We want a hand-held sausage stuffer gun for people who make a few sausages at home or at a campsite. They need one hand for the casing, so the other has to do all the pressing. It should take at least 300 ml of minced meat and let them see how much is left. A firm squeeze of about 150 N should put at least 3 bar on the meat, and a filling should be out in 50 squeezes or fewer at that pressure. The pressure has to hold while the hand opens, and the user must be able to let it go with the same hand. Some people will grip harder, so 5 bar mustn't damage anything.

It has to fill sheep, hog and wide hog casings, which go on tubes of 13, 16 and 19 mm outside diameter. Ship it with the 16 mm one fitted and a loose set of all three in the pack. Everything the meat touches must suit food and come off without tools for washing by hand. Expect cold, wet, greasy hands. The opening at the middle of the grip should be no more than 90 mm.

Ready to store, with a tube fitted, it should be no longer than 520 mm, and it should hang on a kitchen hook up to 8 mm thick. Keep the whole set under 0.75 kg. Plan on 50,000 a year. How it's made, and by whom, is up to you.

---

**How wide a barrel**

One hand supplies all the work, so I start with the bore. A 36 mm bore has an area of 1,018 mm² and needs a 295 mm stroke for 300 ml. With the funnel and mechanism I have in mind, that gun would be about 555 mm long when stored, over the 520 mm limit. A 60 mm bore is short, but 5 bar on it is 1,414 N through every piece in the load path. I settle on 48 mm. There 3 bar takes about 540 N and 5 bar about 900 N, and I size the load path for 1,000 N, which is 5.5 bar.

The barrel is 220 mm long and the piston travels 198 mm. That sweeps 1,802 mm² × 197.7 mm = 356 ml.

The barrel has to be seen through and kept light. A 1 mm stainless tube of this size weighs about 270 g and hides the meat. In natural PP with a 2 mm wall the plain tube is about 62 g, and at 5.5 bar its hoop stress is 0.55 × 24 / 2 = 6.6 MPa.

**Pushing and holding with one hand**

A crank and screw would need the second hand. A toothed rack with a pawl only advances in whole teeth, and its teeth collect fat. I choose a smooth 8 mm rod gripped by cocking plates, as on a sealant gun: once the plates have tilted, any part of a squeeze counts, and the rod wipes clean.

The trigger pivots below the rod and carries a drive pin 10.5 mm from the pivot. The middle of the grip has a lever of about 75 mm, so the ratio is 75 / 10.5, about 7:1. The trigger swings 43.9 degrees, half to each side of the pin's top position, and moves the pin 7.85 mm. A longer lever would push harder, but it would open the grip further. As drawn, the opening is just over 80 mm.

The pin pushes the foot of the drive plates 24 mm below the rod. They tilt 1.4 degrees and the hole's edges bite. A plate locks when the friction coefficient exceeds the spacing of its biting edges divided by twice the pin's distance: 4.2 / (2 × 24) = 0.09, about that of lard on steel. One 8 mm plate would need about 0.17 and slip on a greasy rod. Two separate 4 mm plates share the load and keep the low figure. Tilting costs 0.84 mm, which leaves 7.0 mm for the rod before play and give.

A 3 mm release plate behind the frame holds the rod while the hand opens. Its spring pushes it back with 15 N, and a head on the frame's tail catches its top 20 mm above the rod, so it tilts 3.5 degrees and bites, also from about 0.09. On the next squeeze the rod drags the plate's top 0.4 mm forward to a lip, which squares the plate and lets the rod slip through. The thumb frees the rod by pushing the bent tail, about 60 mm below the head: 15 × 20 / 60 = 5 N with no load on the rod.

The drive plates also twist the rod. At 1,000 N the couple is 24 N·m, or about 470 N on each of two bearings some 51 mm apart. The rod sees about 470 × 41 = 19 N·m, and on 50 mm³ that is 380 MPa. Annealed 304 would bend, so I call for cold-drawn 304 that yields at 690 MPa. The front bearing is a brass screw, since stainless on a dry stainless rod would gall. Plates and trigger pins are 420 stainless, hardened so that edges and bearing faces last.

**From the meat back to the hand**

The meat pushes the funnel and collar forward, and they pull on the barrel and its rear cap. A 44 mm washer and the hollow M12 screw clamp the cap to the frame's nose. The rod runs through the screw, and its nut lies captive in the frame, so the clamp takes the thrust on the rod's own axis. From there the frame carries it down to the trigger's pivot. Two pegs stop the cap turning when the barrel is unscrewed.

Frame and trigger are PA6-GF30. The frame is a pocketed body with a thin web for the tail and hanging lug, and a slotted handle with 4 mm walls. Two ABS covers keep fingers out of the drive.

Both ends of the barrel are alike, so it goes in either way round. Its coarse thread has a 4 mm pitch. I considered a loose gasket under the funnel, but it could drop into the meat. Instead a 2 mm conical spigot on the funnel's flange seals in the barrel's conical mouth. The piston is acetal with a silicone O-ring, and its closed face leaves no screw in the food. It comes off the rod by hand.

**What 50,000 a year asks of the shapes**

That volume pays for moulds and dies. Frame and trigger part on their middle plane, with side cores for the nose, rod guide, handle slots and trigger channel. Cap and collar are acetal on unscrewing cores, so their threads run on into the floor.

The barrel's bore gets only 0.2 mm of taper. Half a degree a side would open it by 3.8 mm over its length, more than the O-ring's 3 mm cord. With 0.2 mm the ring keeps 12 to 15% squeeze, but the core must be long and well polished.

The plates are stamped, their holes drilled to size, then hardened. The rod is turned only at its ends, the hollow screw comes from hexagon bar in lead-free brass, which is slower to machine, and the pins are cold headed. The knob is bakelite pressed over a threaded insert. I buy the O-ring, inserts, clips, washer, nut and cover screws, and have the two springs coiled.

**Putting it together**

The nut, drive plates and drive spring go into the frame's window from the side. Cap, washer and hollow screw follow from the front, with thread locker. Next come the trigger with its two pins and clips, then the release spring and release plate. The rod goes in from behind through everything and gets its knob. The covers close over the drive. Piston, barrel, funnel and collar go on last, as the user will fit them.

**Against the brief**

- 300 ml: met, 356 ml. The PP barrel shows what is left.
- 3 bar from 150 N: to be tested. Without friction or springs the piston gets about 1,070 N. I estimate 690 N on a dry rod, which is 3.8 bar.
- 50 squeezes: to be tested. I expect about 5 mm a squeeze near 3 bar, so about 40. At 1,000 N it may fall below 4 mm, which would be over 50.
- 5 bar without damage: to be tested. At 1,000 N the rod clears a single squeeze, 380 against 690 MPa, but fatigue at the plates' bite marks must be worked out. The barrel's plain tube clears it, 6.6 MPa against about 30 for PP; its threads and the damp PA6 frame still need their sums. The release plate is the tightest, at an estimated 1,150 MPa with the full 1,000 N locked in, so its hardness must be specified to yield above that.
- Pressure held, one-hand release: not met on a rod thick with fat, otherwise to be tested. With full thrust locked in, the tail is too heavy for a thumb, and a squeeze about as hard as the last one must first unload the plate.
- Tubes: met at the tips, 13, 16 and 19 mm, with a second 16 mm fitted. Behind the tip each tube widens by 2 to 3 mm toward the flare. That takes the 13 mm one to about 16 mm, so the fit along the tubes stays open: casings must be shown to slide on fully, or the 1-degree taper cut.
- Food and washing: washing met, as collar, funnel, barrel and piston come off by hand; food contact to be tested. Material grades are still to be certified. The hollow screw sits behind the piston seal, but it rubs on a rod that people will wipe. Free-cutting C360 brass holds about 3% lead, so I use C260, which has none added.
- Cold, wet, greasy hands: to be tested, on the trigger's finger hollows, the thumb tail, the knob, the collar's six pads, the bare barrel, and the piston and its O-ring. Whatever slips needs deeper grips.
- Grip opening 90 mm: met, just over 80 mm.
- Length 520 mm: met, 458 mm with the rod pushed in.
- Hook 8 mm: met, with over 9 mm clear above the covers.
- Mass 0.75 kg: met on summed volumes, 0.64 kg with all four funnels, which leaves 0.11 kg for the two changes below.

There are weak spots, and the first two I can't accept. Nothing limits the thrust: I estimate that 350 to 400 N of grip against a blocked funnel can break the frame. There is no rod wiper, so a rod thick with fat can slip until it is wiped. The plates will mark the rod in time; how many fillings it then still holds has to be tested, and if they are too few the rod needs a harder steel. The plates' holes must be gauged on the rod after hardening.

Next come two changes. The model below has neither of them yet, and both hold up its release:

1. Build a sprung catch into the trigger that lets go just above a 150 N squeeze, before anything breaks, and latches again as the hand opens. Its load, whether a squeeze below that load still frees a locked rod, and whether handle and trigger stop bear the hardest grip, must be worked out; it adds bulk and mass.
2. Wipe the rod ahead of the drive plates and behind the release plate, make all three plates lock well below 0.09, since wipers leave a film, and test the hold on a larded rod. The wipers' drag costs some thrust, and the stress in rod and plates must be worked out again.

design.py (build123d, millimetres) builds the pieces and their assembly, and ends with product, the parts list, where each made piece names the folder of its shop programs. Its other words: bodies: what moves as one, the first standing still; joins: how the copies of a body hold; joints: a tree, each at 0 in the pose drawn; after: joints that move first; holds_by: the pair that keeps a setting, or hand, or load; stops: copies that meet at the end of a range; followers: pushed along until they touch; springs: their two ends; order: each copy with the way it comes from, and how far; show: about six seconds of the product at work; stands: false if it is held, hung or bolted down; comes_out: pulls right out; beside: lies by the product; yearly: how many are made in a year; spec: the ratings, loads, sizes and flows of such a product; lead: screwed in along its way.

FILE: design.py
"""Hand-held sausage stuffer gun: a trigger and cocking plates inch a piston down a screwed-on barrel."""
from math import acos, atan2, cos, degrees, hypot, radians, sin, tan

from build123d import *


# Side outlines are (x, height over the rod's axis, corner radius); x = 0 is the back of the frame's nose.
AXIS_HEIGHT = 151
DRAFT, CORE_DRAFT = 1, 0.6
CHAMFER, GAP = 0.5, 0.2

# Barrel: its ends are alike, each with a tapered trapezoidal thread, a stop bead and a conical mouth
BARREL_D, BARREL_L = 52, 220
BEAD_D, BEAD_AT, BEAD_W, BEAD_SLOPE = 60.5, 18.5, 1.5, 3
BORE, BORE_TAPER, MOUTH_D, MOUTH_ANGLE = 48, 0.2, 50, 20    # nearly parallel off a polished core, like a sealant cartridge's
ROOT_D, THREAD_TAPER, PITCH, TURNS = 54.4, 1.5, 4, 3
RIDGE_H, RIDGE_BASE, RIDGE_TOP, THREAD_START = 1, 2.4, 1.2, 2.5

# Rear cap and front collar
RING_D, RING_L, RING_EDGE = 63, 25, 4
PADS, PAD_W, PAD_H, PAD_TURN, PAD_BEVEL = 6, 16.5, 1, 15, 0.8
CAP_FLOOR, COLLAR_LIP, COLLAR_CONE = 3.8, 3.8, 1
VENT_D, VENT_R = 2.5, 23.3
PEG_D, PEG_L, PEG_R = 4, 3, 14

# Funnels: tip diameter (tube sizes for sheep, hog and wide hog casings) and height of the flare
FUNNELS = {"narrow": (13, 40), "middle": (16, 44), "wide": (19, 64)}
FUNNEL_L, FUNNEL_WALL, FUNNEL_TAPER, THROAT_D = 127, 1.5, 1, 36
FLANGE_D, FLANGE_T = 54, 3
SPIGOT_L, SPIGOT_BORE = 2, 44.5                             # a ring that seals in the barrel's mouth
SPARE_X, SPARE_Y, SPARE_STEP = 190, 70, 60

# Rod, knob and piston
ROD_D, ROD_L, ROD_TIP_X = 8, 294, -190                      # drawn bar, h9
STUD_D, STUD_L, STUD_PITCH, STUD_RELIEF, RELIEF_W = 6, 9, 1, 4.6, 2     # M6
KNOB_D, KNOB_T, KNOB_EDGE, HUB_D, HUB_L = 29, 8, 0.8, 15.5, 11.5
LOBES, LOBE_EDGE, FLUTE_D, FLUTE_DEPTH = 7, 1.5, 8, 2.5
INSERT_D, INSERT_L, INSERT_THREAD = 9, 12, 10               # closed at one end; its knurl is left plain
PISTON_D, PISTON_L, PISTON_FACE, PISTON_INSIDE = 47.3, 12, 3, 39.5
PISTON_HUB, PISTON_RIBS, PISTON_RIB_T = 15, 6, 2
ORING_CORD, GROOVE_D, GROOVE_W, GROOVE_AT = 3, 42.7, 4, 3   # O-ring 42 x 3

# Hollow screw M12 x 1.5, with its ISO 7094 washer and ISO 8675 thin nut
SCREW_D, SCREW_PITCH, SCREW_L, SCREW_THREAD, SCREW_BORE = 12, 1.5, 21, 13, 8.2
HEX_AF, HEAD_T, NUT_T = 18, 4, 6
BIG_WASHER = (13.5, 44, 4)

# Drive and release: two stacked drive plates share the thrust. All three plates lock on the rod from a friction coefficient of about 0.09
PIVOT, ARM, SWING = (32, -34), 10.5, 43.9
PIN_D, PIN_RIM, PIN_HEAD_T = 5, 1.5, 1.5
CLIP_GROOVE, CLIP_D, CLIP_T, PIN_END = 4, 9, 0.7, 1.2       # DIN 6799 4
DRIVE_T, DRIVE_TOP, DRIVE_HOLE, RELEASE_HOLE = 4, 10, 8.1, 8.2
DRIVE_HALF = [(7.5, -26, 2), (7.5, -15.5, 4), (14, -6.5, 6), (14, 3.5, 6), (6, DRIVE_TOP, 6)]
DRIVE_OUTLINE = DRIVE_HALF + [(-x, y, radius) for x, y, radius in DRIVE_HALF[::-1]]
RELEASE_T, RELEASE_X, RELEASE_TOP, RELEASE_LEG = 3, 59, 21, 29
THUMB_L, THUMB_ANGLE, THUMB_R = 17, 31, 8
RELEASE_W, THUMB_W, WAIST, WAIST_R = 24, 16, (-6, -18), 8   # it narrows between the waist's two heights
FORK_W, FORK_BOTTOM = 5, 9.2
DRIVE_COIL, DRIVE_WIRE = 15, 1.2                            # it stands on the nut, round the screw's end
RELEASE_COIL, RELEASE_WIRE = 11, 1

# Frame: a pocketed body round the drive, a web with the hanging lug and the tail, a round nose and a hollow handle
WEB_OUTLINE = [(-1, 10.3, 0), (65, 10.3, 3), (66, 16.5, 3), (38.5, 39, 3), (20.5, 39, 3), (-1, 24, 0)]
BODY_OUTLINE = [(-1, -19, 0), (2.6, -20.5, 2), (2.6, -31.5, 6), (17, -39, 10), (29, -41.5, 8), (38, -41, 1.5), (39.5, -49, 0), (53, -43, 0),
                (49, -37.5, 7), (49, -9, 2), (43, -7.5, 2), (43, 7.5, 3), (51.5, 10, 1), (49, 14, 2), (32, 16.8, 6), (15.5, 15.5, 6),
                (10, 13, 6), (-1, 13, 0)]
POCKETS = [[(0.3, -12.7, 1), (3.8, -12.7, 1), (3.8, -17.3, 1), (0.3, -16.3, 1)],
           [(5.5, -19, 1), (9.3, -19, 1), (12, -31.7, 8), (26, -32, 1), (26, -37.5, 1), (17.5, -36, 6), (5.7, -29.7, 4)],
           [(36.5, 13, 1), (36.5, -16.5, 2), (42, -19, 2), (42, -29.5, 3), (38.5, -31.5, 1.5), (38, -38, 1.5),
            (46, -40.5, 1), (45.5, -17.5, 2), (42, -15.5, 2), (42, -9, 2), (39.5, -5, 2), (39.5, 7.5, 3), (46, 11.5, 0.8)]]
SLOT_AT, SLOT_L, SLOT_W = (29, 29), 17.5, 11.5
NOSE_D, NOSE_T = 43, 4
HANDLE_OUTLINE = [(38.5, -38.5, 2.7), (38, -45.5, 10), (57, -163, 2.7), (63.5, -133, 45), (54, -63.5, 5), (66.5, -57.5, 2.7), (49, -38.5, 2.7)]
HANDLE_EDGE = 2.5
HANDLE_W, HANDLE_WALL, SLOTS_TOP = 20, 4, -42               # three walls and two slots
WEB, BODY_W = 4.2, 15
WINDOW_KNEE, WINDOW_TOP, WINDOW_FLOOR, SEAT_FOOT = (11, 15.5), 12.5, -27.5, -19
GUIDE_D, GUIDE_BORE, GUIDE_END = 14, 8.3, 44
HOOK_Z = 20                                                 # the release plate rocks on the tail's head at this height
HOOK_OUTLINE = [(0.8, -9, 0.5), (0, -2, 0), (0, 0, 0), (0.5, 2, 0.5), (4.7, -1, 2), (4.7, -9, 2)]   # from there
LIP_OUTLINE = [(0, -2, 0.8), (0, 3, 0.8), (-3, 5, 0.8), (-3, -1.5, 0.8)]    # it keeps the plate's top from riding forward with the rod
LIP_W, LIP_PLAY = 11, 0.4
STOP_OUTLINE = [(-10, -7.5, 0), (0, -7.5, 0.8), (0, -10.5, 0.8), (-10, -10.5, 0)]   # a finger that stops the release plate square

# Trigger: the finger side runs from the horn to the tip, ridge and hollow in turn
FINGERS = [(-15, -45), (-10, -56), (-20, -66), (-16, -78), (-25.5, -89.5), (-24.5, -101), (-34, -111), (-35, -125.5), (-49.5, -136)]
TRIGGER_BACK = [(20, -46), (-15.5, -104), (-48, -143)]
FORK_OUTLINE = [(25.5, -41, 3), (37.5, -41, 7), (44, -17.7, 6), (31, -17.7, 6), (9, -35, 8)]    # under the covers
SHOULDER_AT, SHOULDER_ANGLE = (11, -43), -38
TRIGGER_EDGE, TRIGGER_CORNER = 2, 2.3
TRIGGER_W, TRIGGER_WALL, CHEEKS_W, CHEEK_GAP, WALL_END = 24, 4, 26.4, 16.4, 7

# Covers: a crowned belly and two steps up to the lug, each (top, half width, rear corner radius)
COVER_L, BELLY_TOP, BELLY_EDGE, STEP_EDGE = 54, 10.5, 3, 1.5
COVER_BOTTOM = [(0, -33, 3.5), (12, -33.5, 8), (33, -45.5, 14), (52.5, -37, 10), (COVER_L, -5, 60)]
STEPS = [(19.5, 11, 9), (25, 6.5, 13)]
CROWN_AT, CROWN_H, CROWN_ALONG, CROWN_UP = (22, -8), 19.5, 130, 360
COVER_WALL, NUT_NOTCH, SPRING_NOTCH = 2, 22, 16
TRIGGER_NOTCH = (4, 40, -30)                                # from x, to x, top
COVER_SCREWS = [(8.2, -14), (45, -12.5)]
TAPPING_D, TAPPING_L, TAPPING_HEAD = 2.9, 25, (5.5, 2.4)
PILOT_D, PILOT_L, COVER_BOSS_D, WELL_D, WELL_WALL, WELL_FLOOR = 2.3, 8.5, 5.8, 6, 1.2, 2.5

# Worked-out places
PIN = (PIVOT[0] + ARM * sin(radians(SWING / 2)), PIVOT[1] + ARM * cos(radians(SWING / 2)))
ADVANCE = 2 * (PIN[0] - PIVOT[0])
SEAT_X = PIN[0] - PIN_D / 2
FLOOR_X = -NOSE_T - CAP_FLOOR
BARREL_X = -NOSE_T - RING_L + BEAD_AT                       # its bead seats on the cap's mouth
RIM_X = BARREL_X - BARREL_L
COLLAR_X = RIM_X - FLANGE_T - COLLAR_LIP
SCREW_X = FLOOR_X - BIG_WASHER[2]
HUB_END = PISTON_FACE + INSERT_L
PISTON_X = ROD_TIP_X - HUB_END
KNOB_X = ROD_TIP_X + ROD_L
COCK, DRIVE_COCK = (degrees(acos(ROD_D / hypot(hole, t)) - atan2(t, hole))      # both edges of the hole bite
                    for hole, t in ((RELEASE_HOLE, RELEASE_T), (DRIVE_HOLE, DRIVE_T)))
STEP = ADVANCE - (DRIVE_TOP - PIN[1]) * tan(radians(DRIVE_COCK))    # what is left of a stroke for the rod once the drive plates are cocked
HINGE_X = RELEASE_X - HOOK_Z * tan(radians(COCK))
STOP_X = HINGE_X - RELEASE_T / 2
DRIVE_SPRING_L = SEAT_X - 2 * DRIVE_T - NUT_T
RELEASE_SPRING_L = RELEASE_X - RELEASE_T / 2 - RELEASE_COIL / 2 * tan(radians(COCK)) - GUIDE_END
CLIP_Z = -CHEEKS_W / 2 - 2 * GAP - CLIP_T
BASE = (Align.CENTER, Align.CENTER, Align.MIN)
TOP = (Align.CENTER, Align.CENTER, Align.MAX)


def outline(points, grow=0):
    """A face through (x, y, corner radius) points, grown or shrunk all round."""
    with BuildSketch(mode=Mode.PRIVATE) as sketch:
        with BuildLine():
            Polyline([p[:2] for p in points], close=True)
        make_face()
        for x, y, radius in points:
            if radius:
                fillet(sketch.vertices().sort_by_distance((x, y, 0))[0], radius)
        if grow:
            offset(amount=grow)
    return sketch.sketch


def discs(places, diameter):
    with BuildSketch(mode=Mode.PRIVATE) as sketch:
        with Locations(places):
            Circle(diameter / 2)
    return sketch.sketch


def slab(profile, height, edge=0, angle=DRAFT):
    """A profile drawn to both sides of the parting plane with draft, its outer edges rounded."""
    with BuildPart(mode=Mode.PRIVATE) as part:
        extrude(profile, height, dir=(0, 0, 1))
        draft(part.faces() - part.faces().filter_by(Plane.XY), Plane.XY, angle)
        if edge:
            fillet(part.edges().group_by(Axis.Z)[-1], edge)
        mirror(about=Plane.XY)
    return part.part


def channel(profile, mouth_x, width, depth):
    """The hollow that a side core leaves: a side outline that narrows with draft along x from its mouth."""
    with BuildPart(mode=Mode.PRIVATE) as hollow:
        extrude(profile, width, both=True)
        with BuildSketch(Plane.YZ.offset(mouth_x)):
            Rectangle(3 * AXIS_HEIGHT, width)
        extrude(amount=depth, taper=CORE_DRAFT, mode=Mode.INTERSECT)
    return hollow.part


def root_r(distance):
    """The radius of the thread's root at a distance from the barrel's end."""
    return ROOT_D / 2 + distance * tan(radians(THREAD_TAPER))


def ridge(foot_r, rise, start, turns=TURNS):
    """A right-hand thread that stands on foot_r and rises outward (+) or inward (-)."""
    sunk_r, sunk_w = foot_r - rise / 3, RIDGE_BASE + (RIDGE_BASE - RIDGE_TOP) / 3
    lean = RIDGE_TOP / 2 * tan(radians(THREAD_TAPER))
    with BuildPart(mode=Mode.PRIVATE) as thread:
        with BuildLine():
            Helix(PITCH, turns * PITCH, foot_r, cone_angle=THREAD_TAPER)
        with BuildSketch(Plane.XZ):
            Polygon((sunk_r, -sunk_w / 2), (foot_r + rise - lean, -RIDGE_TOP / 2), (foot_r + rise + lean, RIDGE_TOP / 2), (sunk_r, sunk_w / 2), align=None)
        sweep(is_frenet=True)
    return thread.part.moved(Pos(Z=start))


def barrel_end(bore):
    """The section of one end as (r, distance from the rim), from the bore round to the outside."""
    return [(bore / 2, (MOUTH_D - bore) / 2 / tan(radians(MOUTH_ANGLE))), (MOUTH_D / 2, 0), (root_r(0), 0), (root_r(BEAD_AT), BEAD_AT),
            (BEAD_D / 2, BEAD_AT), (BEAD_D / 2, BEAD_AT + BEAD_W), (BARREL_D / 2, BEAD_AT + BEAD_W + BEAD_SLOPE)]


def make_barrel():
    with BuildPart() as barrel:
        with BuildSketch(Plane.XZ):
            Polygon(*barrel_end(BORE), *[(r, BARREL_L - z) for r, z in barrel_end(BORE - BORE_TAPER)[::-1]], align=None)
        revolve(axis=Axis.Z)
        with Locations(Pos(), Pos(Z=BARREL_L) * Rot(X=180)):
            add(ridge(root_r(THREAD_START), RIDGE_H, THREAD_START))
    return barrel.part


def grip_ring(floor, rim, pad_turn):
    """The cup that cap and collar share: grip pads outside, and inside the barrel's thread, which runs on into the floor so that its core can be screwed out."""
    lean, clear, r = RING_L * tan(radians(CORE_DRAFT)), RIDGE_H + GAP, RING_D / 2 + PAD_H
    start = THREAD_START - 2 * PITCH + RIDGE_BASE - (RIDGE_BASE - RIDGE_TOP) * clear / (2 * RIDGE_H) + 0.03     # the loaded flanks meet
    padded = outline([(0, 0, 0), (r - lean, 0, RING_EDGE), (r, RING_L - 2 * PAD_BEVEL, 0), (r - PAD_BEVEL, RING_L, 0), (0, RING_L, 0)])
    plain = outline([(0, 0, 0), (RING_D / 2 - lean, 0, RING_EDGE), (RING_D / 2, RING_L, 0), (0, RING_L, 0)])
    with BuildPart(mode=Mode.PRIVATE) as ring:
        with BuildSketch(Plane.XY.offset(RING_L)):
            with PolarLocations(RING_D / 2, PADS, pad_turn):
                Rectangle(PAD_W, PAD_W)
        extrude(amount=-RING_L, taper=DRAFT)
        revolve(Plane.XZ * padded, Axis.Z, mode=Mode.INTERSECT)
        revolve(Plane.XZ * plain, Axis.Z)
        with Locations((0, 0, floor)):
            Cone(root_r(floor - rim) + clear, root_r(RING_L - rim) + clear, RING_L - floor, align=BASE, mode=Mode.SUBTRACT)
        fillet([e for e in ring.edges(Select.LAST) if e.is_closed and abs(e.center().Z - floor) < GAP], RIDGE_H)
        add(ridge(root_r(start) + clear, -RIDGE_H, rim + start, TURNS + 2).split(Plane.XY.offset(floor - CHAMFER)))
    return ring.part


def make_rear_cap():
    with BuildPart() as cap:
        add(grip_ring(CAP_FLOOR, RING_L - BEAD_AT, PAD_TURN))
        with BuildSketch(Plane.XY.offset(CAP_FLOOR)):
            Circle(SCREW_D / 2 + GAP)
            with PolarLocations(PEG_R, 2):
                Circle(PEG_D / 2 + GAP)
            with PolarLocations(VENT_R, 2):
                Circle(VENT_D / 2)
        extrude(amount=-CAP_FLOOR, taper=-DRAFT, mode=Mode.SUBTRACT)
    return cap.part


def make_collar():
    """Its conical hole centres the funnel, and its lip presses the flange on the barrel's rim."""
    seat_r = THROAT_D / 2 + 2 * GAP
    with BuildPart() as collar:
        add(grip_ring(COLLAR_LIP, COLLAR_LIP + FLANGE_T, -PAD_TURN))
        Cone(seat_r - COLLAR_CONE, seat_r, COLLAR_LIP, align=BASE, mode=Mode.SUBTRACT)
    return collar.part


def make_funnel(size):
    tip_d, flare_l = FUNNELS[size]
    neck_r = tip_d / 2 + (FUNNEL_L - flare_l) * tan(radians(FUNNEL_TAPER))
    spigot = [(MOUTH_D / 2, 0), (MOUTH_D / 2 - SPIGOT_L * tan(radians(MOUTH_ANGLE)), -SPIGOT_L), (SPIGOT_BORE / 2, -SPIGOT_L), (SPIGOT_BORE / 2 - CHAMFER, 0)]
    with BuildPart() as funnel:
        with BuildSketch(Plane.XZ) as section:
            with BuildLine():
                outside = Line((tip_d / 2, FUNNEL_L), (neck_r, flare_l))
                flare = TangentArc(outside @ 1, (THROAT_D / 2, FLANGE_T), tangent=outside % 1)
                inside = Line((tip_d / 2 - FUNNEL_WALL, FUNNEL_L), (neck_r - FUNNEL_WALL, flare_l))
                throat = TangentArc(inside @ 1, (THROAT_D / 2 - FUNNEL_WALL / 2, 0), tangent=inside % 1)
                Polyline(flare @ 1, (FLANGE_D / 2 - GAP / 2, FLANGE_T), (FLANGE_D / 2, 0), *spigot, throat @ 1)
                Line(outside @ 0, inside @ 0)
            make_face()
            fillet(section.vertices().group_by(Axis.Y)[-1], FUNNEL_WALL / 3)
            fillet(section.vertices().filter_by_position(Axis.Y, FLANGE_T - GAP, FLANGE_T + GAP), CHAMFER)
        revolve(axis=Axis.Z)
    return funnel.part


def make_piston():
    """Its face is closed; the insert in its hub is screwed on the rod by hand, so that it comes off for washing."""
    with BuildPart() as piston:
        Cylinder(PISTON_D / 2, PISTON_L, align=BASE)
        chamfer(piston.edges().group_by(Axis.Z)[0], CHAMFER)
        with BuildSketch(Plane.XZ):
            with Locations(((BORE + GROOVE_D) / 4, GROOVE_AT + GROOVE_W / 2)):
                Trapezoid(GROOVE_W, (BORE - GROOVE_D) / 2, 90 - 2 * DRAFT, rotation=90)
        revolve(axis=Axis.Z, mode=Mode.SUBTRACT)
        with BuildSketch(Plane.XY.offset(PISTON_L)) as pockets:
            Circle(PISTON_INSIDE / 2)
            Circle(PISTON_HUB / 2, mode=Mode.SUBTRACT)
            with PolarLocations(PISTON_D / 4, PISTON_RIBS):
                Rectangle(PISTON_D / 2, PISTON_RIB_T, mode=Mode.SUBTRACT)
            fillet(pockets.vertices(), PISTON_RIB_T / 2)
        extrude(amount=PISTON_FACE - PISTON_L, taper=DRAFT, mode=Mode.SUBTRACT)
        fillet(piston.edges(Select.LAST).group_by(Axis.Z)[0], CHAMFER)
        with Locations((0, 0, HUB_END)):
            Cone(PISTON_HUB / 2 - GAP, PISTON_HUB / 2 - CHAMFER, HUB_END - PISTON_L, align=TOP)
            Cylinder(INSERT_D / 2, INSERT_L, align=TOP, mode=Mode.SUBTRACT)
    return piston.part


def make_rod():
    """A stud at each end, for the piston and for the knob."""
    with BuildPart() as rod:
        Cylinder(ROD_D / 2, ROD_L, align=BASE)
        chamfer(rod.edges().filter_by(GeomType.CIRCLE), CHAMFER)
        for shoulder in (Rot(X=180), Pos(Z=ROD_L)):
            with Locations(shoulder):
                Cylinder(STUD_RELIEF / 2, RELIEF_W, align=BASE)
                with Locations((0, 0, RELIEF_W)):
                    Cylinder(STUD_D / 2, STUD_L - RELIEF_W, align=BASE)
        ends = rod.edges().group_by(Axis.Z)
        chamfer(ends[0] + ends[-1], CHAMFER)
    return rod.part


def make_knob():
    with BuildPart() as knob:
        with Locations((0, 0, HUB_L)):
            Cone(KNOB_D / 2, KNOB_D / 2 - GAP, KNOB_T, align=BASE)
            with PolarLocations((KNOB_D + FLUTE_D) / 2 - FLUTE_DEPTH, LOBES):
                Cone(FLUTE_D / 2, FLUTE_D / 2 + GAP, KNOB_T, align=BASE, mode=Mode.SUBTRACT)
        fillet([e for e in knob.edges() if e.bounding_box().size.Z > 1 and hypot(e.center().X, e.center().Y) > KNOB_D / 2 - CHAMFER], LOBE_EDGE)
        fillet(knob.edges().group_by(Axis.Z)[-1], KNOB_EDGE)
        Cone(HUB_D / 2, HUB_D / 2 + 2 * GAP, HUB_L, align=BASE)
        fillet(knob.edges().group_by(Axis.Z)[0], KNOB_EDGE)
        fillet([e for e in knob.edges() if e.is_closed and abs(e.center().Z - HUB_L) < GAP], LOBE_EDGE)
        Cylinder(INSERT_D / 2, INSERT_L, align=BASE, mode=Mode.SUBTRACT)
    return knob.part


def make_hollow_screw():
    with BuildPart() as screw:
        add(hexagon(HEX_AF, HEAD_T))
        Cylinder(SCREW_D / 2, SCREW_L, align=TOP)
        chamfer(screw.edges().group_by(Axis.Z)[0], 2 * CHAMFER)
        Hole(SCREW_BORE / 2)
    return screw.part


def make_drive_plate():
    with BuildPart() as plate:
        extrude(outline(DRIVE_OUTLINE), DRIVE_T, dir=(0, 0, 1))
        Hole(DRIVE_HOLE / 2)
    return plate.part


def make_release_plate():
    """The hole is at the origin and the fork toward +y; the thumb tail is bent up."""
    bend, corner = Axis((0, -RELEASE_LEG, RELEASE_T + THUMB_R), (-1, 0, 0)), RELEASE_T / 2
    half = [(THUMB_W / 2, -RELEASE_LEG, 0), (THUMB_W / 2, WAIST[1], WAIST_R), (RELEASE_W / 2, WAIST[0], WAIST_R),
            (RELEASE_W / 2, RELEASE_TOP, 2 * corner), (FORK_W / 2, RELEASE_TOP, corner), (FORK_W / 2, FORK_BOTTOM, corner)]
    with BuildPart() as plate:
        with BuildSketch():
            add(outline(half + [(-x, y, radius) for x, y, radius in half[::-1]]))
            Circle(RELEASE_HOLE / 2, mode=Mode.SUBTRACT)
        extrude(amount=RELEASE_T, dir=(0, 0, 1))
        revolve(plate.faces().sort_by(Axis.Y)[0], bend, THUMB_ANGLE)
        with BuildSketch(Pos(bend.position) * Rot(X=-THUMB_ANGLE) * Pos(Z=-RELEASE_T - THUMB_R)):
            SlotOverall(2 * THUMB_L, THUMB_W, rotation=90)
            split(bisect_by=Plane.XZ)
        extrude(amount=RELEASE_T)
    return plate.part


def make_trigger_pin():
    """Pivot and drive pin alike: the head lies on the trigger's left cheek, the clip on the right."""
    with BuildPart() as pin:
        with Locations((0, 0, CHEEKS_W / 2)):
            Cylinder(PIN_D / 2, CHEEKS_W / 2 - CLIP_Z + PIN_END, align=TOP)
            Cylinder(PIN_D / 2 + PIN_RIM, PIN_HEAD_T, align=BASE)
        ends = pin.edges().group_by(Axis.Z)
        chamfer(ends[0] + ends[-1], CHAMFER)
        with Locations((0, 0, CLIP_Z)):
            add(make_ring(CLIP_GROOVE, CLIP_D, CLIP_T + GAP / 4), mode=Mode.SUBTRACT)
    return pin.part

def handle_slots():
    """Open toward the trigger, they follow the back of the handle at one wall's distance; the wall between them carries on the web."""
    (mouth_x, top, _), _, tip = HANDLE_OUTLINE[:3]
    front_x, width = mouth_x - 3 * HANDLE_WALL, (HANDLE_W - 3 * HANDLE_WALL) / 2
    with BuildSketch(mode=Mode.PRIVATE) as side:
        add(outline([(front_x, top, 0), (front_x, tip[1], 0), (*tip[:2], 0), *HANDLE_OUTLINE[3:]], -HANDLE_WALL))
        split(bisect_by=Plane((front_x, SLOTS_TOP, 0), z_dir=(-tan(radians(DRAFT)), -1, 0)))
    return [Pos(Z=way * (HANDLE_WALL + width) / 2) * channel(side.sketch, front_x + HANDLE_WALL, width, 100) for way in (-1, 1)]

def core_pins():
    """The bores for the hollow screw and for the rod, each widening toward its side core."""
    with BuildPart(mode=Mode.PRIVATE) as pins:
        for x, diameter, depth in ((GAP, SCREW_D + GAP, -NOSE_T - GAP), (SEAT_X - GAP, GUIDE_BORE, GUIDE_END - SEAT_X + GAP)):
            with Locations(Pos(X=x) * Rot(Y=90 if depth > 0 else -90)):
                Cone(diameter / 2, diameter / 2 + abs(depth) * tan(radians(CORE_DRAFT)), abs(depth), align=BASE)
    return pins.part


def make_frame():
    nut_z, stop_x = HEX_AF / 2 + GAP, PIN[0] + PIN_D / 2
    # The nut lies between the window's jaws, the drive plates seat on its back, and the drive pin stops in its foot.
    window = [(-NOSE_T, nut_z, 0), (-NOSE_T, -nut_z, 0), (WINDOW_KNEE[0], -nut_z, 2), (WINDOW_KNEE[1], WINDOW_FLOOR, 7), (stop_x, WINDOW_FLOOR, 2.5),
              (stop_x, SEAT_FOOT - 1, 2), (SEAT_X, SEAT_FOOT, 1), (SEAT_X, WINDOW_TOP, 2.5), (WINDOW_KNEE[1], WINDOW_TOP - 1, 4),
              (WINDOW_KNEE[0], nut_z, 6)]
    with BuildSketch() as slot:
        with Locations(SLOT_AT):
            SlotOverall(SLOT_L, SLOT_W)
    with BuildPart() as nose:
        with BuildSketch(Plane.YZ.offset(-NOSE_T)):
            Circle(NOSE_D / 2)
        extrude(amount=NOSE_T)
        add(slab(outline([(x, y, 0) for x, y in ((-NOSE_D, -NOSE_D), (0, -NOSE_D), (0, NOSE_D), (-NOSE_D, NOSE_D))]), NOSE_D, angle=CORE_DRAFT), mode=Mode.INTERSECT)
        with BuildSketch(Plane.YZ.offset(-NOSE_T)):
            with PolarLocations(PEG_R, 2, 90):
                Circle(PEG_D / 2)
        extrude(amount=-PEG_L, taper=DRAFT)
    with BuildPart() as frame:
        add(slab(outline(BODY_OUTLINE), BODY_W / 2))
        add([slab(outline(pocket), BODY_W / 2, angle=-DRAFT) for pocket in POCKETS], mode=Mode.SUBTRACT)
        add([slab(web, WEB / 2) for web in (outline(BODY_OUTLINE, -CHAMFER), outline(WEB_OUTLINE), Pos(X=STOP_X) * outline(STOP_OUTLINE))])
        with Locations(Pos(HINGE_X, HOOK_Z) * Rot(Z=COCK) * Pos(X=RELEASE_T / 2)):
            add(slab(outline(HOOK_OUTLINE), BODY_W / 2, angle=CORE_DRAFT))
        with Locations((STOP_X - LIP_PLAY, HOOK_Z)):
            add(slab(outline(LIP_OUTLINE), LIP_W / 2, angle=CORE_DRAFT))
        add(slab(outline(HANDLE_OUTLINE), HANDLE_W / 2, HANDLE_EDGE))
        add(handle_slots(), mode=Mode.SUBTRACT)
        with BuildSketch(Plane.YZ.offset(GUIDE_END)):
            Circle(GUIDE_D / 2)
        extrude(amount=SEAT_X - GUIDE_END + CHAMFER)
        add(slab(outline(window), GUIDE_D, angle=-CORE_DRAFT), mode=Mode.SUBTRACT)
        add(nose.part)
        for hole in (slot.sketch, discs([PIVOT], PIN_D + GAP), *discs(COVER_SCREWS, TAPPING_D + GAP).faces()):
            add(slab(hole, BODY_W / 2, angle=-CORE_DRAFT), mode=Mode.SUBTRACT)
        add(core_pins(), mode=Mode.SUBTRACT)
    return frame.part


def finger_side():
    """The four finger hollows, and the straight top from the fork to the horn."""
    with BuildLine(mode=Mode.PRIVATE) as line:
        Line(FORK_OUTLINE[-1][:2], FINGERS[0])
        for k in range(0, len(FINGERS) - 1, 2):
            ThreePointArc(*FINGERS[k:k + 3])
    return line.line


def trigger_hollow():
    """Open toward the handle behind the finger wall, and right through between the cheeks."""
    mouth_x, low = max(FORK_OUTLINE)[0], TRIGGER_BACK[-1][1] - 2 * TRIGGER_WALL
    with BuildSketch(mode=Mode.PRIVATE) as side:
        with BuildLine():
            add(finger_side())
            Polyline(FINGERS[-1], (FINGERS[-1][0], low), (COVER_L, low), (COVER_L, FORK_OUTLINE[-1][1]), FORK_OUTLINE[-1][:2])
        make_face()
        offset(amount=-TRIGGER_WALL)
        with Locations((WALL_END, 0)):
            Rectangle(COVER_L, -FINGERS[0][1], align=(Align.MIN, Align.MAX))
    return channel(side.sketch, mouth_x, CHEEK_GAP, -100)


def make_trigger():
    with BuildSketch() as side:
        with BuildLine():
            add(finger_side())
            top = Polyline(*[p[:2] for p in FORK_OUTLINE[::-1]], TRIGGER_BACK[0])
            waist = TangentArc(TRIGGER_BACK[:2], tangent=top % 1)
            TangentArc(TRIGGER_BACK[1:], tangent=waist % 1)
            Line(TRIGGER_BACK[-1], FINGERS[-1])
        make_face()
        for x, y, radius in FORK_OUTLINE:
            fillet(side.vertices().sort_by_distance((x, y, 0))[0], radius)
        offset(amount=-TRIGGER_CORNER)      # in and out again rounds the finger ridges
        offset(amount=TRIGGER_CORNER)
    with BuildSketch() as fork:
        add(side.sketch)
        with Locations(Pos(*SHOULDER_AT) * Rot(Z=SHOULDER_ANGLE)):
            Rectangle(COVER_L, COVER_L, align=(Align.CENTER, Align.MIN), mode=Mode.INTERSECT)
        fillet([fork.vertices().sort_by(axis)[0] for axis in (Axis.X, Axis.Y)], TRIGGER_EDGE)
    with BuildPart() as trigger:
        add(slab(side.sketch, TRIGGER_W / 2, TRIGGER_EDGE))
        add(slab(fork.sketch, CHEEKS_W / 2, STEP_EDGE))
        add(trigger_hollow(), mode=Mode.SUBTRACT)
        with Locations(PIVOT, PIN):
            Hole((PIN_D + GAP) / 2)
    return trigger.part


def cover_body(inset=0):
    """The outside of a cover or, with an inset, the room in it."""
    x, y = CROWN_AT
    corner = BELLY_EDGE + CHAMFER
    with BuildPart(mode=Mode.PRIVATE) as body:
        extrude(outline([*COVER_BOTTOM, (COVER_L, BELLY_TOP, corner), (0, BELLY_TOP, corner)], -inset), CROWN_H + 1, dir=(0, 0, 1), taper=DRAFT)
        with BuildSketch(Plane.XZ.offset(-y)):
            with Locations((x, CROWN_H - CROWN_ALONG)):
                Circle(CROWN_ALONG - inset)
            with Locations((x, 0)):
                Rectangle(2 * COVER_L, 2 * COVER_L, mode=Mode.INTERSECT)
        revolve(axis=Axis((0, y, CROWN_H - CROWN_UP), (1, 0, 0)), mode=Mode.INTERSECT)
        fillet(body.faces().sort_by(Axis.Z)[-1].edges(), BELLY_EDGE - inset)
        for top, height, radius in STEPS:
            step = outline([(inset, 0, 0), (COVER_L - inset, 0, 0), (COVER_L - inset, top - inset, radius - inset), (inset, top - inset, 0)])
            add(slab(step, height - inset, 0 if inset else STEP_EDGE))
        split(bisect_by=Plane.XY)
    return body.part


def cover_notches():
    """Where the frame, its nut, the trigger and the release spring pass through the covers."""
    x0, x1, top = TRIGGER_NOTCH
    with BuildPart(mode=Mode.PRIVATE) as notches:
        for points, width in ((WEB_OUTLINE, WEB), (BODY_OUTLINE, BODY_W), (HANDLE_OUTLINE, HANDLE_W)):
            add(slab(outline(points, GAP), width / 2 + GAP))
        add(slab(Pos(X=STOP_X) * outline(STOP_OUTLINE, GAP), WEB / 2 + GAP))
        add(slab(outline([(x0, top, 0), (x0, 2 * top, 0), (x1, 2 * top, 0), (x1, top, 0)]), CHEEKS_W / 2 + 2 * GAP))
        for x, diameter in ((0, NUT_NOTCH), (COVER_L, SPRING_NOTCH)):
            with BuildSketch(Plane.YZ.offset(x)):
                Circle(diameter / 2)
            extrude(amount=2 * COVER_WALL, both=True)
    return notches.part


def cover_shell(post_d):
    """The wall of a cover, with two posts that stand on the frame's body."""
    with BuildPart(mode=Mode.PRIVATE) as posts:
        with BuildSketch(Plane.XY.offset(BODY_W / 2)):
            add(discs(COVER_SCREWS, post_d))
        extrude(amount=CROWN_H, taper=-DRAFT)
        add(cover_body(COVER_WALL / 4), mode=Mode.INTERSECT)
    with BuildPart(mode=Mode.PRIVATE) as shell:
        add(cover_body())
        add(cover_body(COVER_WALL), mode=Mode.SUBTRACT)
        add(cover_notches(), mode=Mode.SUBTRACT)
        add(posts.part)
    return shell.part


def make_left_cover():
    with BuildPart() as cover:
        add(cover_shell(COVER_BOSS_D))
        with BuildSketch(Plane.XY.offset(BODY_W / 2)):
            add(discs(COVER_SCREWS, PILOT_D + GAP / 2))
        extrude(amount=PILOT_L, taper=CORE_DRAFT, mode=Mode.SUBTRACT)
    return cover.part


def make_right_cover():
    """The screws' heads lie in two wells on this side"""
    with BuildPart() as cover:
        add(cover_shell(WELL_D + 2 * WELL_WALL))
        with BuildSketch(Plane.XY.offset(BODY_W / 2 + WELL_FLOOR)):
            add(discs(COVER_SCREWS, WELL_D))
        extrude(amount=CROWN_H, taper=-DRAFT, mode=Mode.SUBTRACT)
        with Locations(COVER_SCREWS):
            Hole((TAPPING_D + GAP) / 2)
        mirror(about=Plane.XY, mode=Mode.REPLACE)
    return cover.part


def hexagon(across_flats, height):
    with BuildPart(mode=Mode.PRIVATE) as prism:
        with BuildSketch():
            RegularPolygon(across_flats / 2, 6, major_radius=False)
        extrude(amount=height)
    return prism.part


def make_ring(bore, outside, length):
    """A washer or the envelope of a coil spring."""
    with BuildPart(mode=Mode.PRIVATE) as ring:
        Cylinder(outside / 2, length, align=BASE)
        Hole(bore / 2)
    return ring.part


def make_drive_spring():
    return make_ring(DRIVE_COIL - 2 * DRIVE_WIRE, DRIVE_COIL, DRIVE_SPRING_L)


def make_release_spring():
    return make_ring(RELEASE_COIL - 2 * RELEASE_WIRE, RELEASE_COIL, RELEASE_SPRING_L)


def make_insert():
    with BuildPart() as insert:
        Cylinder(INSERT_D / 2, INSERT_L, align=TOP)
        Hole(STUD_D / 2, INSERT_THREAD)
    return insert.part


def make_cap_nut():
    with BuildPart() as nut:
        add(hexagon(HEX_AF, NUT_T))
        Hole(SCREW_D / 2)
    return nut.part


def make_clip():
    with BuildPart() as clip:
        with BuildSketch():
            Circle(CLIP_D / 2)
            Circle(CLIP_GROOVE / 2, mode=Mode.SUBTRACT)
            Rectangle(CLIP_D, 0.8 * CLIP_GROOVE, align=(Align.MIN, Align.CENTER), mode=Mode.SUBTRACT)
        extrude(amount=CLIP_T)
    return clip.part


def make_cover_screw():
    with BuildPart() as screw:
        Cylinder(TAPPING_HEAD[0] / 2, TAPPING_HEAD[1], align=BASE)
        fillet(screw.edges().group_by(Axis.Z)[-1], 1)
        Cylinder(TAPPING_D / 2, TAPPING_L, align=TOP)
        chamfer(screw.edges().group_by(Axis.Z)[0], 1)
    return screw.part


def make_oring(bore, cord):
    with BuildPart() as ring:
        Torus((bore + cord) / 2, cord / 2)
    return ring.part


def at(x, height=0):
    """A point of the gun's middle plane."""
    return [x, 0, AXIS_HEIGHT + height]


def forward(x):
    """A round piece on the rod's axis, its z toward the funnel."""
    return Plane(at(x), x_dir=(0, -1, 0), z_dir=(-1, 0, 0)).location


def backward(x):
    """A round piece on the rod's axis, its z toward the knob."""
    return forward(x) * Rot(X=180)


if __name__ == "__main__":
    side = Pos(Z=AXIS_HEIGHT) * Rot(X=90)
    upright = Rot(Z=180)
    middle_funnel, cover_screw = make_funnel("middle"), make_cover_screw()
    assembly = Compound(children=[
        side * make_frame(),  # Frame-1
        side * make_left_cover(),  # Left cover-1
        side * make_right_cover(),  # Right cover-1
        *[side * Pos(x, y, -BODY_W / 2 - WELL_FLOOR) * Rot(X=180) * cover_screw for x, y in COVER_SCREWS],  # Cover screw
        side * make_trigger(),  # Trigger-1
        *[side * Pos(*place) * make_trigger_pin() for place in (PIVOT, PIN)],  # Trigger pin
        *[side * Pos(*place, CLIP_Z) * make_clip() for place in (PIVOT, PIN)],  # Clip
        *[forward(x) * make_drive_plate() for x in (SEAT_X, SEAT_X - DRIVE_T)],  # Drive plate
        backward(NUT_T) * make_drive_spring(),  # Drive spring-1
        backward(RELEASE_X) * upright * Rot(X=-COCK) * Pos(Z=-RELEASE_T / 2) * make_release_plate(),  # Release plate-1
        backward(GUIDE_END) * make_release_spring(),  # Release spring-1
        backward(0) * make_cap_nut(),  # Cap nut-1
        forward(-NOSE_T) * make_rear_cap(),  # Rear cap-1
        forward(FLOOR_X) * make_ring(*BIG_WASHER),  # Cap washer-1
        forward(SCREW_X) * make_hollow_screw(),  # Hollow screw-1
        backward(ROD_TIP_X) * make_rod(),  # Rod-1
        backward(KNOB_X) * make_knob(),  # Knob-1
        forward(KNOB_X) * make_insert(),  # Knob insert-1
        backward(PISTON_X) * make_piston(),  # Piston-1
        backward(PISTON_X + GROOVE_AT + GROOVE_W / 2) * make_oring(GROOVE_D, ORING_CORD),  # O-ring-1
        backward(ROD_TIP_X) * make_insert(),  # Piston insert-1
        forward(BARREL_X) * make_barrel(),  # Barrel-1
        forward(RIM_X) * middle_funnel,  # Middle funnel-1
        backward(COLLAR_X) * make_collar(),  # Collar-1
        Pos(SPARE_X - SPARE_STEP, SPARE_Y, SPIGOT_L) * make_funnel("narrow"),  # Narrow funnel-1
        Pos(SPARE_X, SPARE_Y, SPIGOT_L) * middle_funnel,  # Middle funnel-2
        Pos(SPARE_X + SPARE_STEP, SPARE_Y, SPIGOT_L) * make_funnel("wide"),  # Wide funnel-1
    ])

BLACK, NATURAL, BRIGHT = "#1c1c1e plastic", "translucent white plastic", "stainless steel"
FRONT, BACK, LEFT, RIGHT = [-1, 0, 0], [1, 0, 0], [0, -1, 0], [0, 1, 0]
PUSHED, PULLED = RIM_X + SPIGOT_L - PISTON_X, SCREW_X - HEAD_T - ROD_TIP_X
UNSCREW = (TURNS + 1) * PITCH
HAND, THRUST, PRESSURE = 150, 1000, 5.5     # rated: N on the trigger, N on the piston without friction, and bar in the meat
LOADED = 150

product = {
    "name": "Sausage stuffer gun",
    "yearly": 50000,
    "pieces": {
        "Frame": {"folder": "frame", "material": "PA6-GF30", "finish": BLACK},
        "Trigger": {"folder": "trigger", "material": "PA6-GF30", "finish": BLACK},
        "Left cover": {"folder": "left_cover", "material": "ABS", "finish": BLACK},
        "Right cover": {"folder": "right_cover", "material": "ABS", "finish": BLACK},
        "Rear cap": {"folder": "rear_cap", "material": "acetal (POM)", "finish": BLACK},
        "Collar": {"folder": "collar", "material": "acetal (POM)", "finish": BLACK},
        "Barrel": {"folder": "barrel", "material": "PP", "finish": NATURAL},
        **{f"{size.title()} funnel": {"folder": f"{size}_funnel", "material": "PP", "finish": NATURAL} for size in FUNNELS},
        "Piston": {"folder": "piston", "material": "acetal (POM)", "finish": "white plastic"},
        "Knob": {"folder": "knob", "material": "bakelite", "finish": BLACK},
        # The rod is cold-drawn bar to ASTM A276 condition B, which yields at 690 MPa
        "Rod": {"folder": "rod", "material": "stainless steel 304", "finish": BRIGHT},
        "Hollow screw": {"folder": "hollow_screw", "material": "brass C260", "finish": "brass"},
        "Drive plate": {"folder": "drive_plate", "material": "stainless steel 420", "finish": BRIGHT},
        "Release plate": {"folder": "release_plate", "material": "stainless steel 420", "finish": BRIGHT},
        "Trigger pin": {"folder": "trigger_pin", "material": "stainless steel 420", "finish": BRIGHT},
        "Drive spring": {"folder": "drive_spring", "material": "stainless steel 304", "finish": BRIGHT},
        "Release spring": {"folder": "release_spring", "material": "stainless steel 304", "finish": BRIGHT},
        "Cap nut": {"bought": "thin nut ISO 8675 M12x1.5, A2", "material": "stainless steel 304", "finish": BRIGHT,
                    "threads": [{"male": False, "d": SCREW_D, "pitch": SCREW_PITCH, "from": [0, 0, 0], "to": [0, 0, NUT_T]}]},
        "Cap washer": {"bought": "extra large washer ISO 7094 M12, A2", "material": "stainless steel 304", "finish": BRIGHT},
        "Cover screw": {"bought": "TAPPING 2.9x25", "material": "stainless steel 304", "finish": BRIGHT},
        "Clip": {"bought": "DIN6799 4", "material": "stainless spring steel 301", "finish": BRIGHT},
        **{f"{piece} insert": {"bought": "closed knurled mould-in insert M6, 9 x 12, lead-free brass, nickel plated", "material": "brass C260", "finish": "nickel",
                               "threads": [{"male": False, "d": STUD_D, "pitch": STUD_PITCH, "from": [0, 0, 0], "to": [0, 0, -INSERT_THREAD]}]}
           for piece in ("Knob", "Piston")},
        "O-ring": {"bought": "ORING 42x3", "material": "silicone", "finish": "white silicone"},
    },
    "bodies": {
        "frame": ["Frame-1"],
        "trigger": ["Trigger-1", "Trigger pin-1", "Trigger pin-2", "Clip-1", "Clip-2"],  # the pins are free to turn in it
        "rear drive": ["Drive plate-1"],
        "front drive": ["Drive plate-2"],
        "release": ["Release plate-1"],
        "plunger": ["Rod-1", "Knob-1", "Knob insert-1"],
        "piston": ["Piston-1", "Piston insert-1", "O-ring-1"],
        "barrel": ["Barrel-1"],
        "collar": ["Collar-1"],
        "funnel": ["Middle funnel-1"],
    },
    "joins": [["Clip-1", "Trigger pin-1", "snap"], ["Clip-2", "Trigger pin-2", "snap"],
              ["Knob-1", "Knob insert-1", "overmould"], ["Piston-1", "Piston insert-1", "overmould"],
              # These two are screwed, and the glue is food-grade thread locker
              ["Knob insert-1", "Rod-1", "glue"], ["Cap nut-1", "Hollow screw-1", "glue"]],
    "joints": [
        {"name": "squeeze", "type": "hinge", "on": "frame", "moves": "trigger", "at": at(*PIVOT), "axis": LEFT, "range": [0, SWING]},
        {"name": "feed", "type": "slide", "on": "frame", "moves": "rear drive", "at": at(SEAT_X), "axis": FRONT, "range": [0, ADVANCE]},
        {"name": "front feed", "type": "slide", "on": "frame", "moves": "front drive", "at": at(SEAT_X - DRIVE_T), "axis": FRONT, "range": [0, ADVANCE]},
        # The drive plates cock under the pin and carry the rod by STEP; on their way back the release plate holds the rod.
        {"name": "rod", "type": "slide", "on": "frame", "moves": "plunger", "at": at(SEAT_X), "axis": BACK, "range": [PUSHED, PULLED],
         "holds_by": ["Release plate-1", "Rod-1"]},
        {"name": "piston", "type": "screw", "on": "plunger", "moves": "piston", "at": at(ROD_TIP_X), "axis": FRONT, "pitch": STUD_PITCH,
         "range": [0, 360 * STUD_L / STUD_PITCH], "comes_out": True},
        {"name": "release", "type": "hinge", "on": "frame", "moves": "release", "at": at(HINGE_X, HOOK_Z), "axis": RIGHT, "range": [0, COCK]},
        {"name": "barrel", "type": "screw", "on": "frame", "moves": "barrel", "at": at(BARREL_X), "axis": FRONT, "pitch": PITCH,
         "range": [0, 360 * UNSCREW / PITCH], "comes_out": True},
        {"name": "collar", "type": "screw", "on": "barrel", "moves": "collar", "at": at(RIM_X), "axis": FRONT, "pitch": PITCH,
         "range": [0, 360 * UNSCREW / PITCH], "comes_out": True},
        {"name": "funnel", "type": "slide", "on": "barrel", "moves": "funnel", "at": at(RIM_X), "axis": FRONT, "range": [0, UNSCREW],
         "after": {"collar": 360 * UNSCREW / PITCH}, "comes_out": True},
    ],

    "stops": [
        {"joint": "squeeze", "at": 0, "between": ["Trigger pin-2", "Frame-1"]},
        {"joint": "squeeze", "at": SWING, "between": ["Trigger-1", "Frame-1"]},
        {"joint": "rod", "at": PUSHED, "between": ["Piston-1", "Middle funnel-1"]},
        {"joint": "rod", "at": PULLED, "between": ["Piston-1", "Hollow screw-1"]},
        {"joint": "release", "at": 0, "between": ["Release plate-1", "Rod-1"]},
        {"joint": "release", "at": COCK, "between": ["Release plate-1", "Frame-1"]},
    ],
    "followers": [{"joint": "feed", "between": ["Drive plate-1", "Trigger pin-2"], "toward": -1},
                  {"joint": "front feed", "between": ["Drive plate-2", "Drive plate-1"], "toward": -1}],

    "springs": [
        {"copy": "Drive spring-1", "from": ["frame", at(NUT_T)], "to": ["front drive", at(NUT_T + DRIVE_SPRING_L)]},
        {"copy": "Release spring-1", "from": ["frame", at(GUIDE_END)], "to": ["release", at(GUIDE_END + RELEASE_SPRING_L)]},
    ],
    "order": [
        {"put": ["Frame-1"]},
        {"put": ["Cap nut-1"], "from": LEFT, "travel": 40},
        {"put": ["Drive plate-1"], "from": LEFT, "travel": 40},
        {"put": ["Drive plate-2"], "from": LEFT, "travel": 40},
        {"put": ["Drive spring-1"], "from": LEFT, "travel": 40},
        {"put": ["Rear cap-1"], "from": FRONT, "travel": 20},
        {"put": ["Cap washer-1"], "from": FRONT, "travel": 40},
        {"put": ["Hollow screw-1"], "from": FRONT, "travel": 50},
        {"put": ["Trigger-1"], "from": [-1, 0, -1], "travel": 70},
        {"put": ["Trigger pin-1", "Trigger pin-2"], "from": LEFT, "travel": 50},
        {"put": ["Clip-1", "Clip-2"], "from": FRONT, "travel": 40},
        {"put": ["Release spring-1"], "from": BACK, "travel": 40},
        {"put": ["Release plate-1"], "path": [[11 * tan(radians(COCK)), 0, -11], [40, 0, 0]]},
        {"put": ["Rod-1"], "from": BACK, "travel": ROD_L},
        # The knob leaves its mould with the insert in it
        {"group": "knob", "steps": [{"put": ["Knob insert-1"]}, {"put": ["Knob-1"], "from": BACK, "travel": 20}]},
        {"put": ["@knob"], "from": BACK, "travel": 20},
        {"put": ["Left cover-1"], "from": LEFT, "travel": 40},
        {"put": ["Right cover-1"], "from": RIGHT, "travel": 40},
        {"put": ["Cover screw-1", "Cover screw-2"], "from": RIGHT, "travel": 50},
        # The piston leaves its mould with the insert in it
        {"group": "piston", "steps": [{"put": ["Piston insert-1"]}, {"put": ["Piston-1"], "from": FRONT, "travel": 20},
                                      {"put": ["O-ring-1"], "from": FRONT, "travel": 20}]},
        {"put": ["@piston"], "from": FRONT, "travel": 30},
        {"put": ["Barrel-1"], "path": [[-UNSCREW, 0, 0], [-BARREL_L, 0, 0]], "lead": PITCH, "at": at(0)},
        {"put": ["Middle funnel-1"], "from": FRONT, "travel": 20},
        {"put": ["Collar-1"], "path": [[-UNSCREW, 0, 0], [-FUNNEL_L - RING_L, 0, 0]], "lead": PITCH, "at": at(0)},
        {"put": ["Narrow funnel-1", "Middle funnel-2", "Wide funnel-1"], "from": LEFT, "travel": 80},
    ],
    "show": [
        {"move": {"release": COCK}, "seconds": 0.3},
        {"move": {"rod": LOADED}, "seconds": 1.2},
        {"move": {"release": 0}, "seconds": 0.3},
        *[move for k in range(1, 6)
          for move in ({"move": {"squeeze": SWING, "rod": LOADED - k * STEP}, "seconds": 0.5}, {"move": {"squeeze": 0}, "seconds": 0.4})],
    ],
    "stands": False,
    "beside": ["Narrow funnel-1", "Middle funnel-2", "Wide funnel-1"],
    "spec": {
        "work": [{"drive": "squeeze", "by": "hand", "out": "feed", "travel": 7, "newtons": THRUST}],
        "loads": [{"joint": "squeeze", "newtons": HAND}, {"on": "Piston-1", "newtons": THRUST, "way": BACK, "at": at(PISTON_X)}, {"in": "Barrel-1", "bar": PRESSURE}],
        "flows": [{"of": "minced meat", "bar": PRESSURE, "in": at(RIM_X + 10), "out": at(RIM_X - FUNNEL_L + 2), "bore": 12}],
    },
}
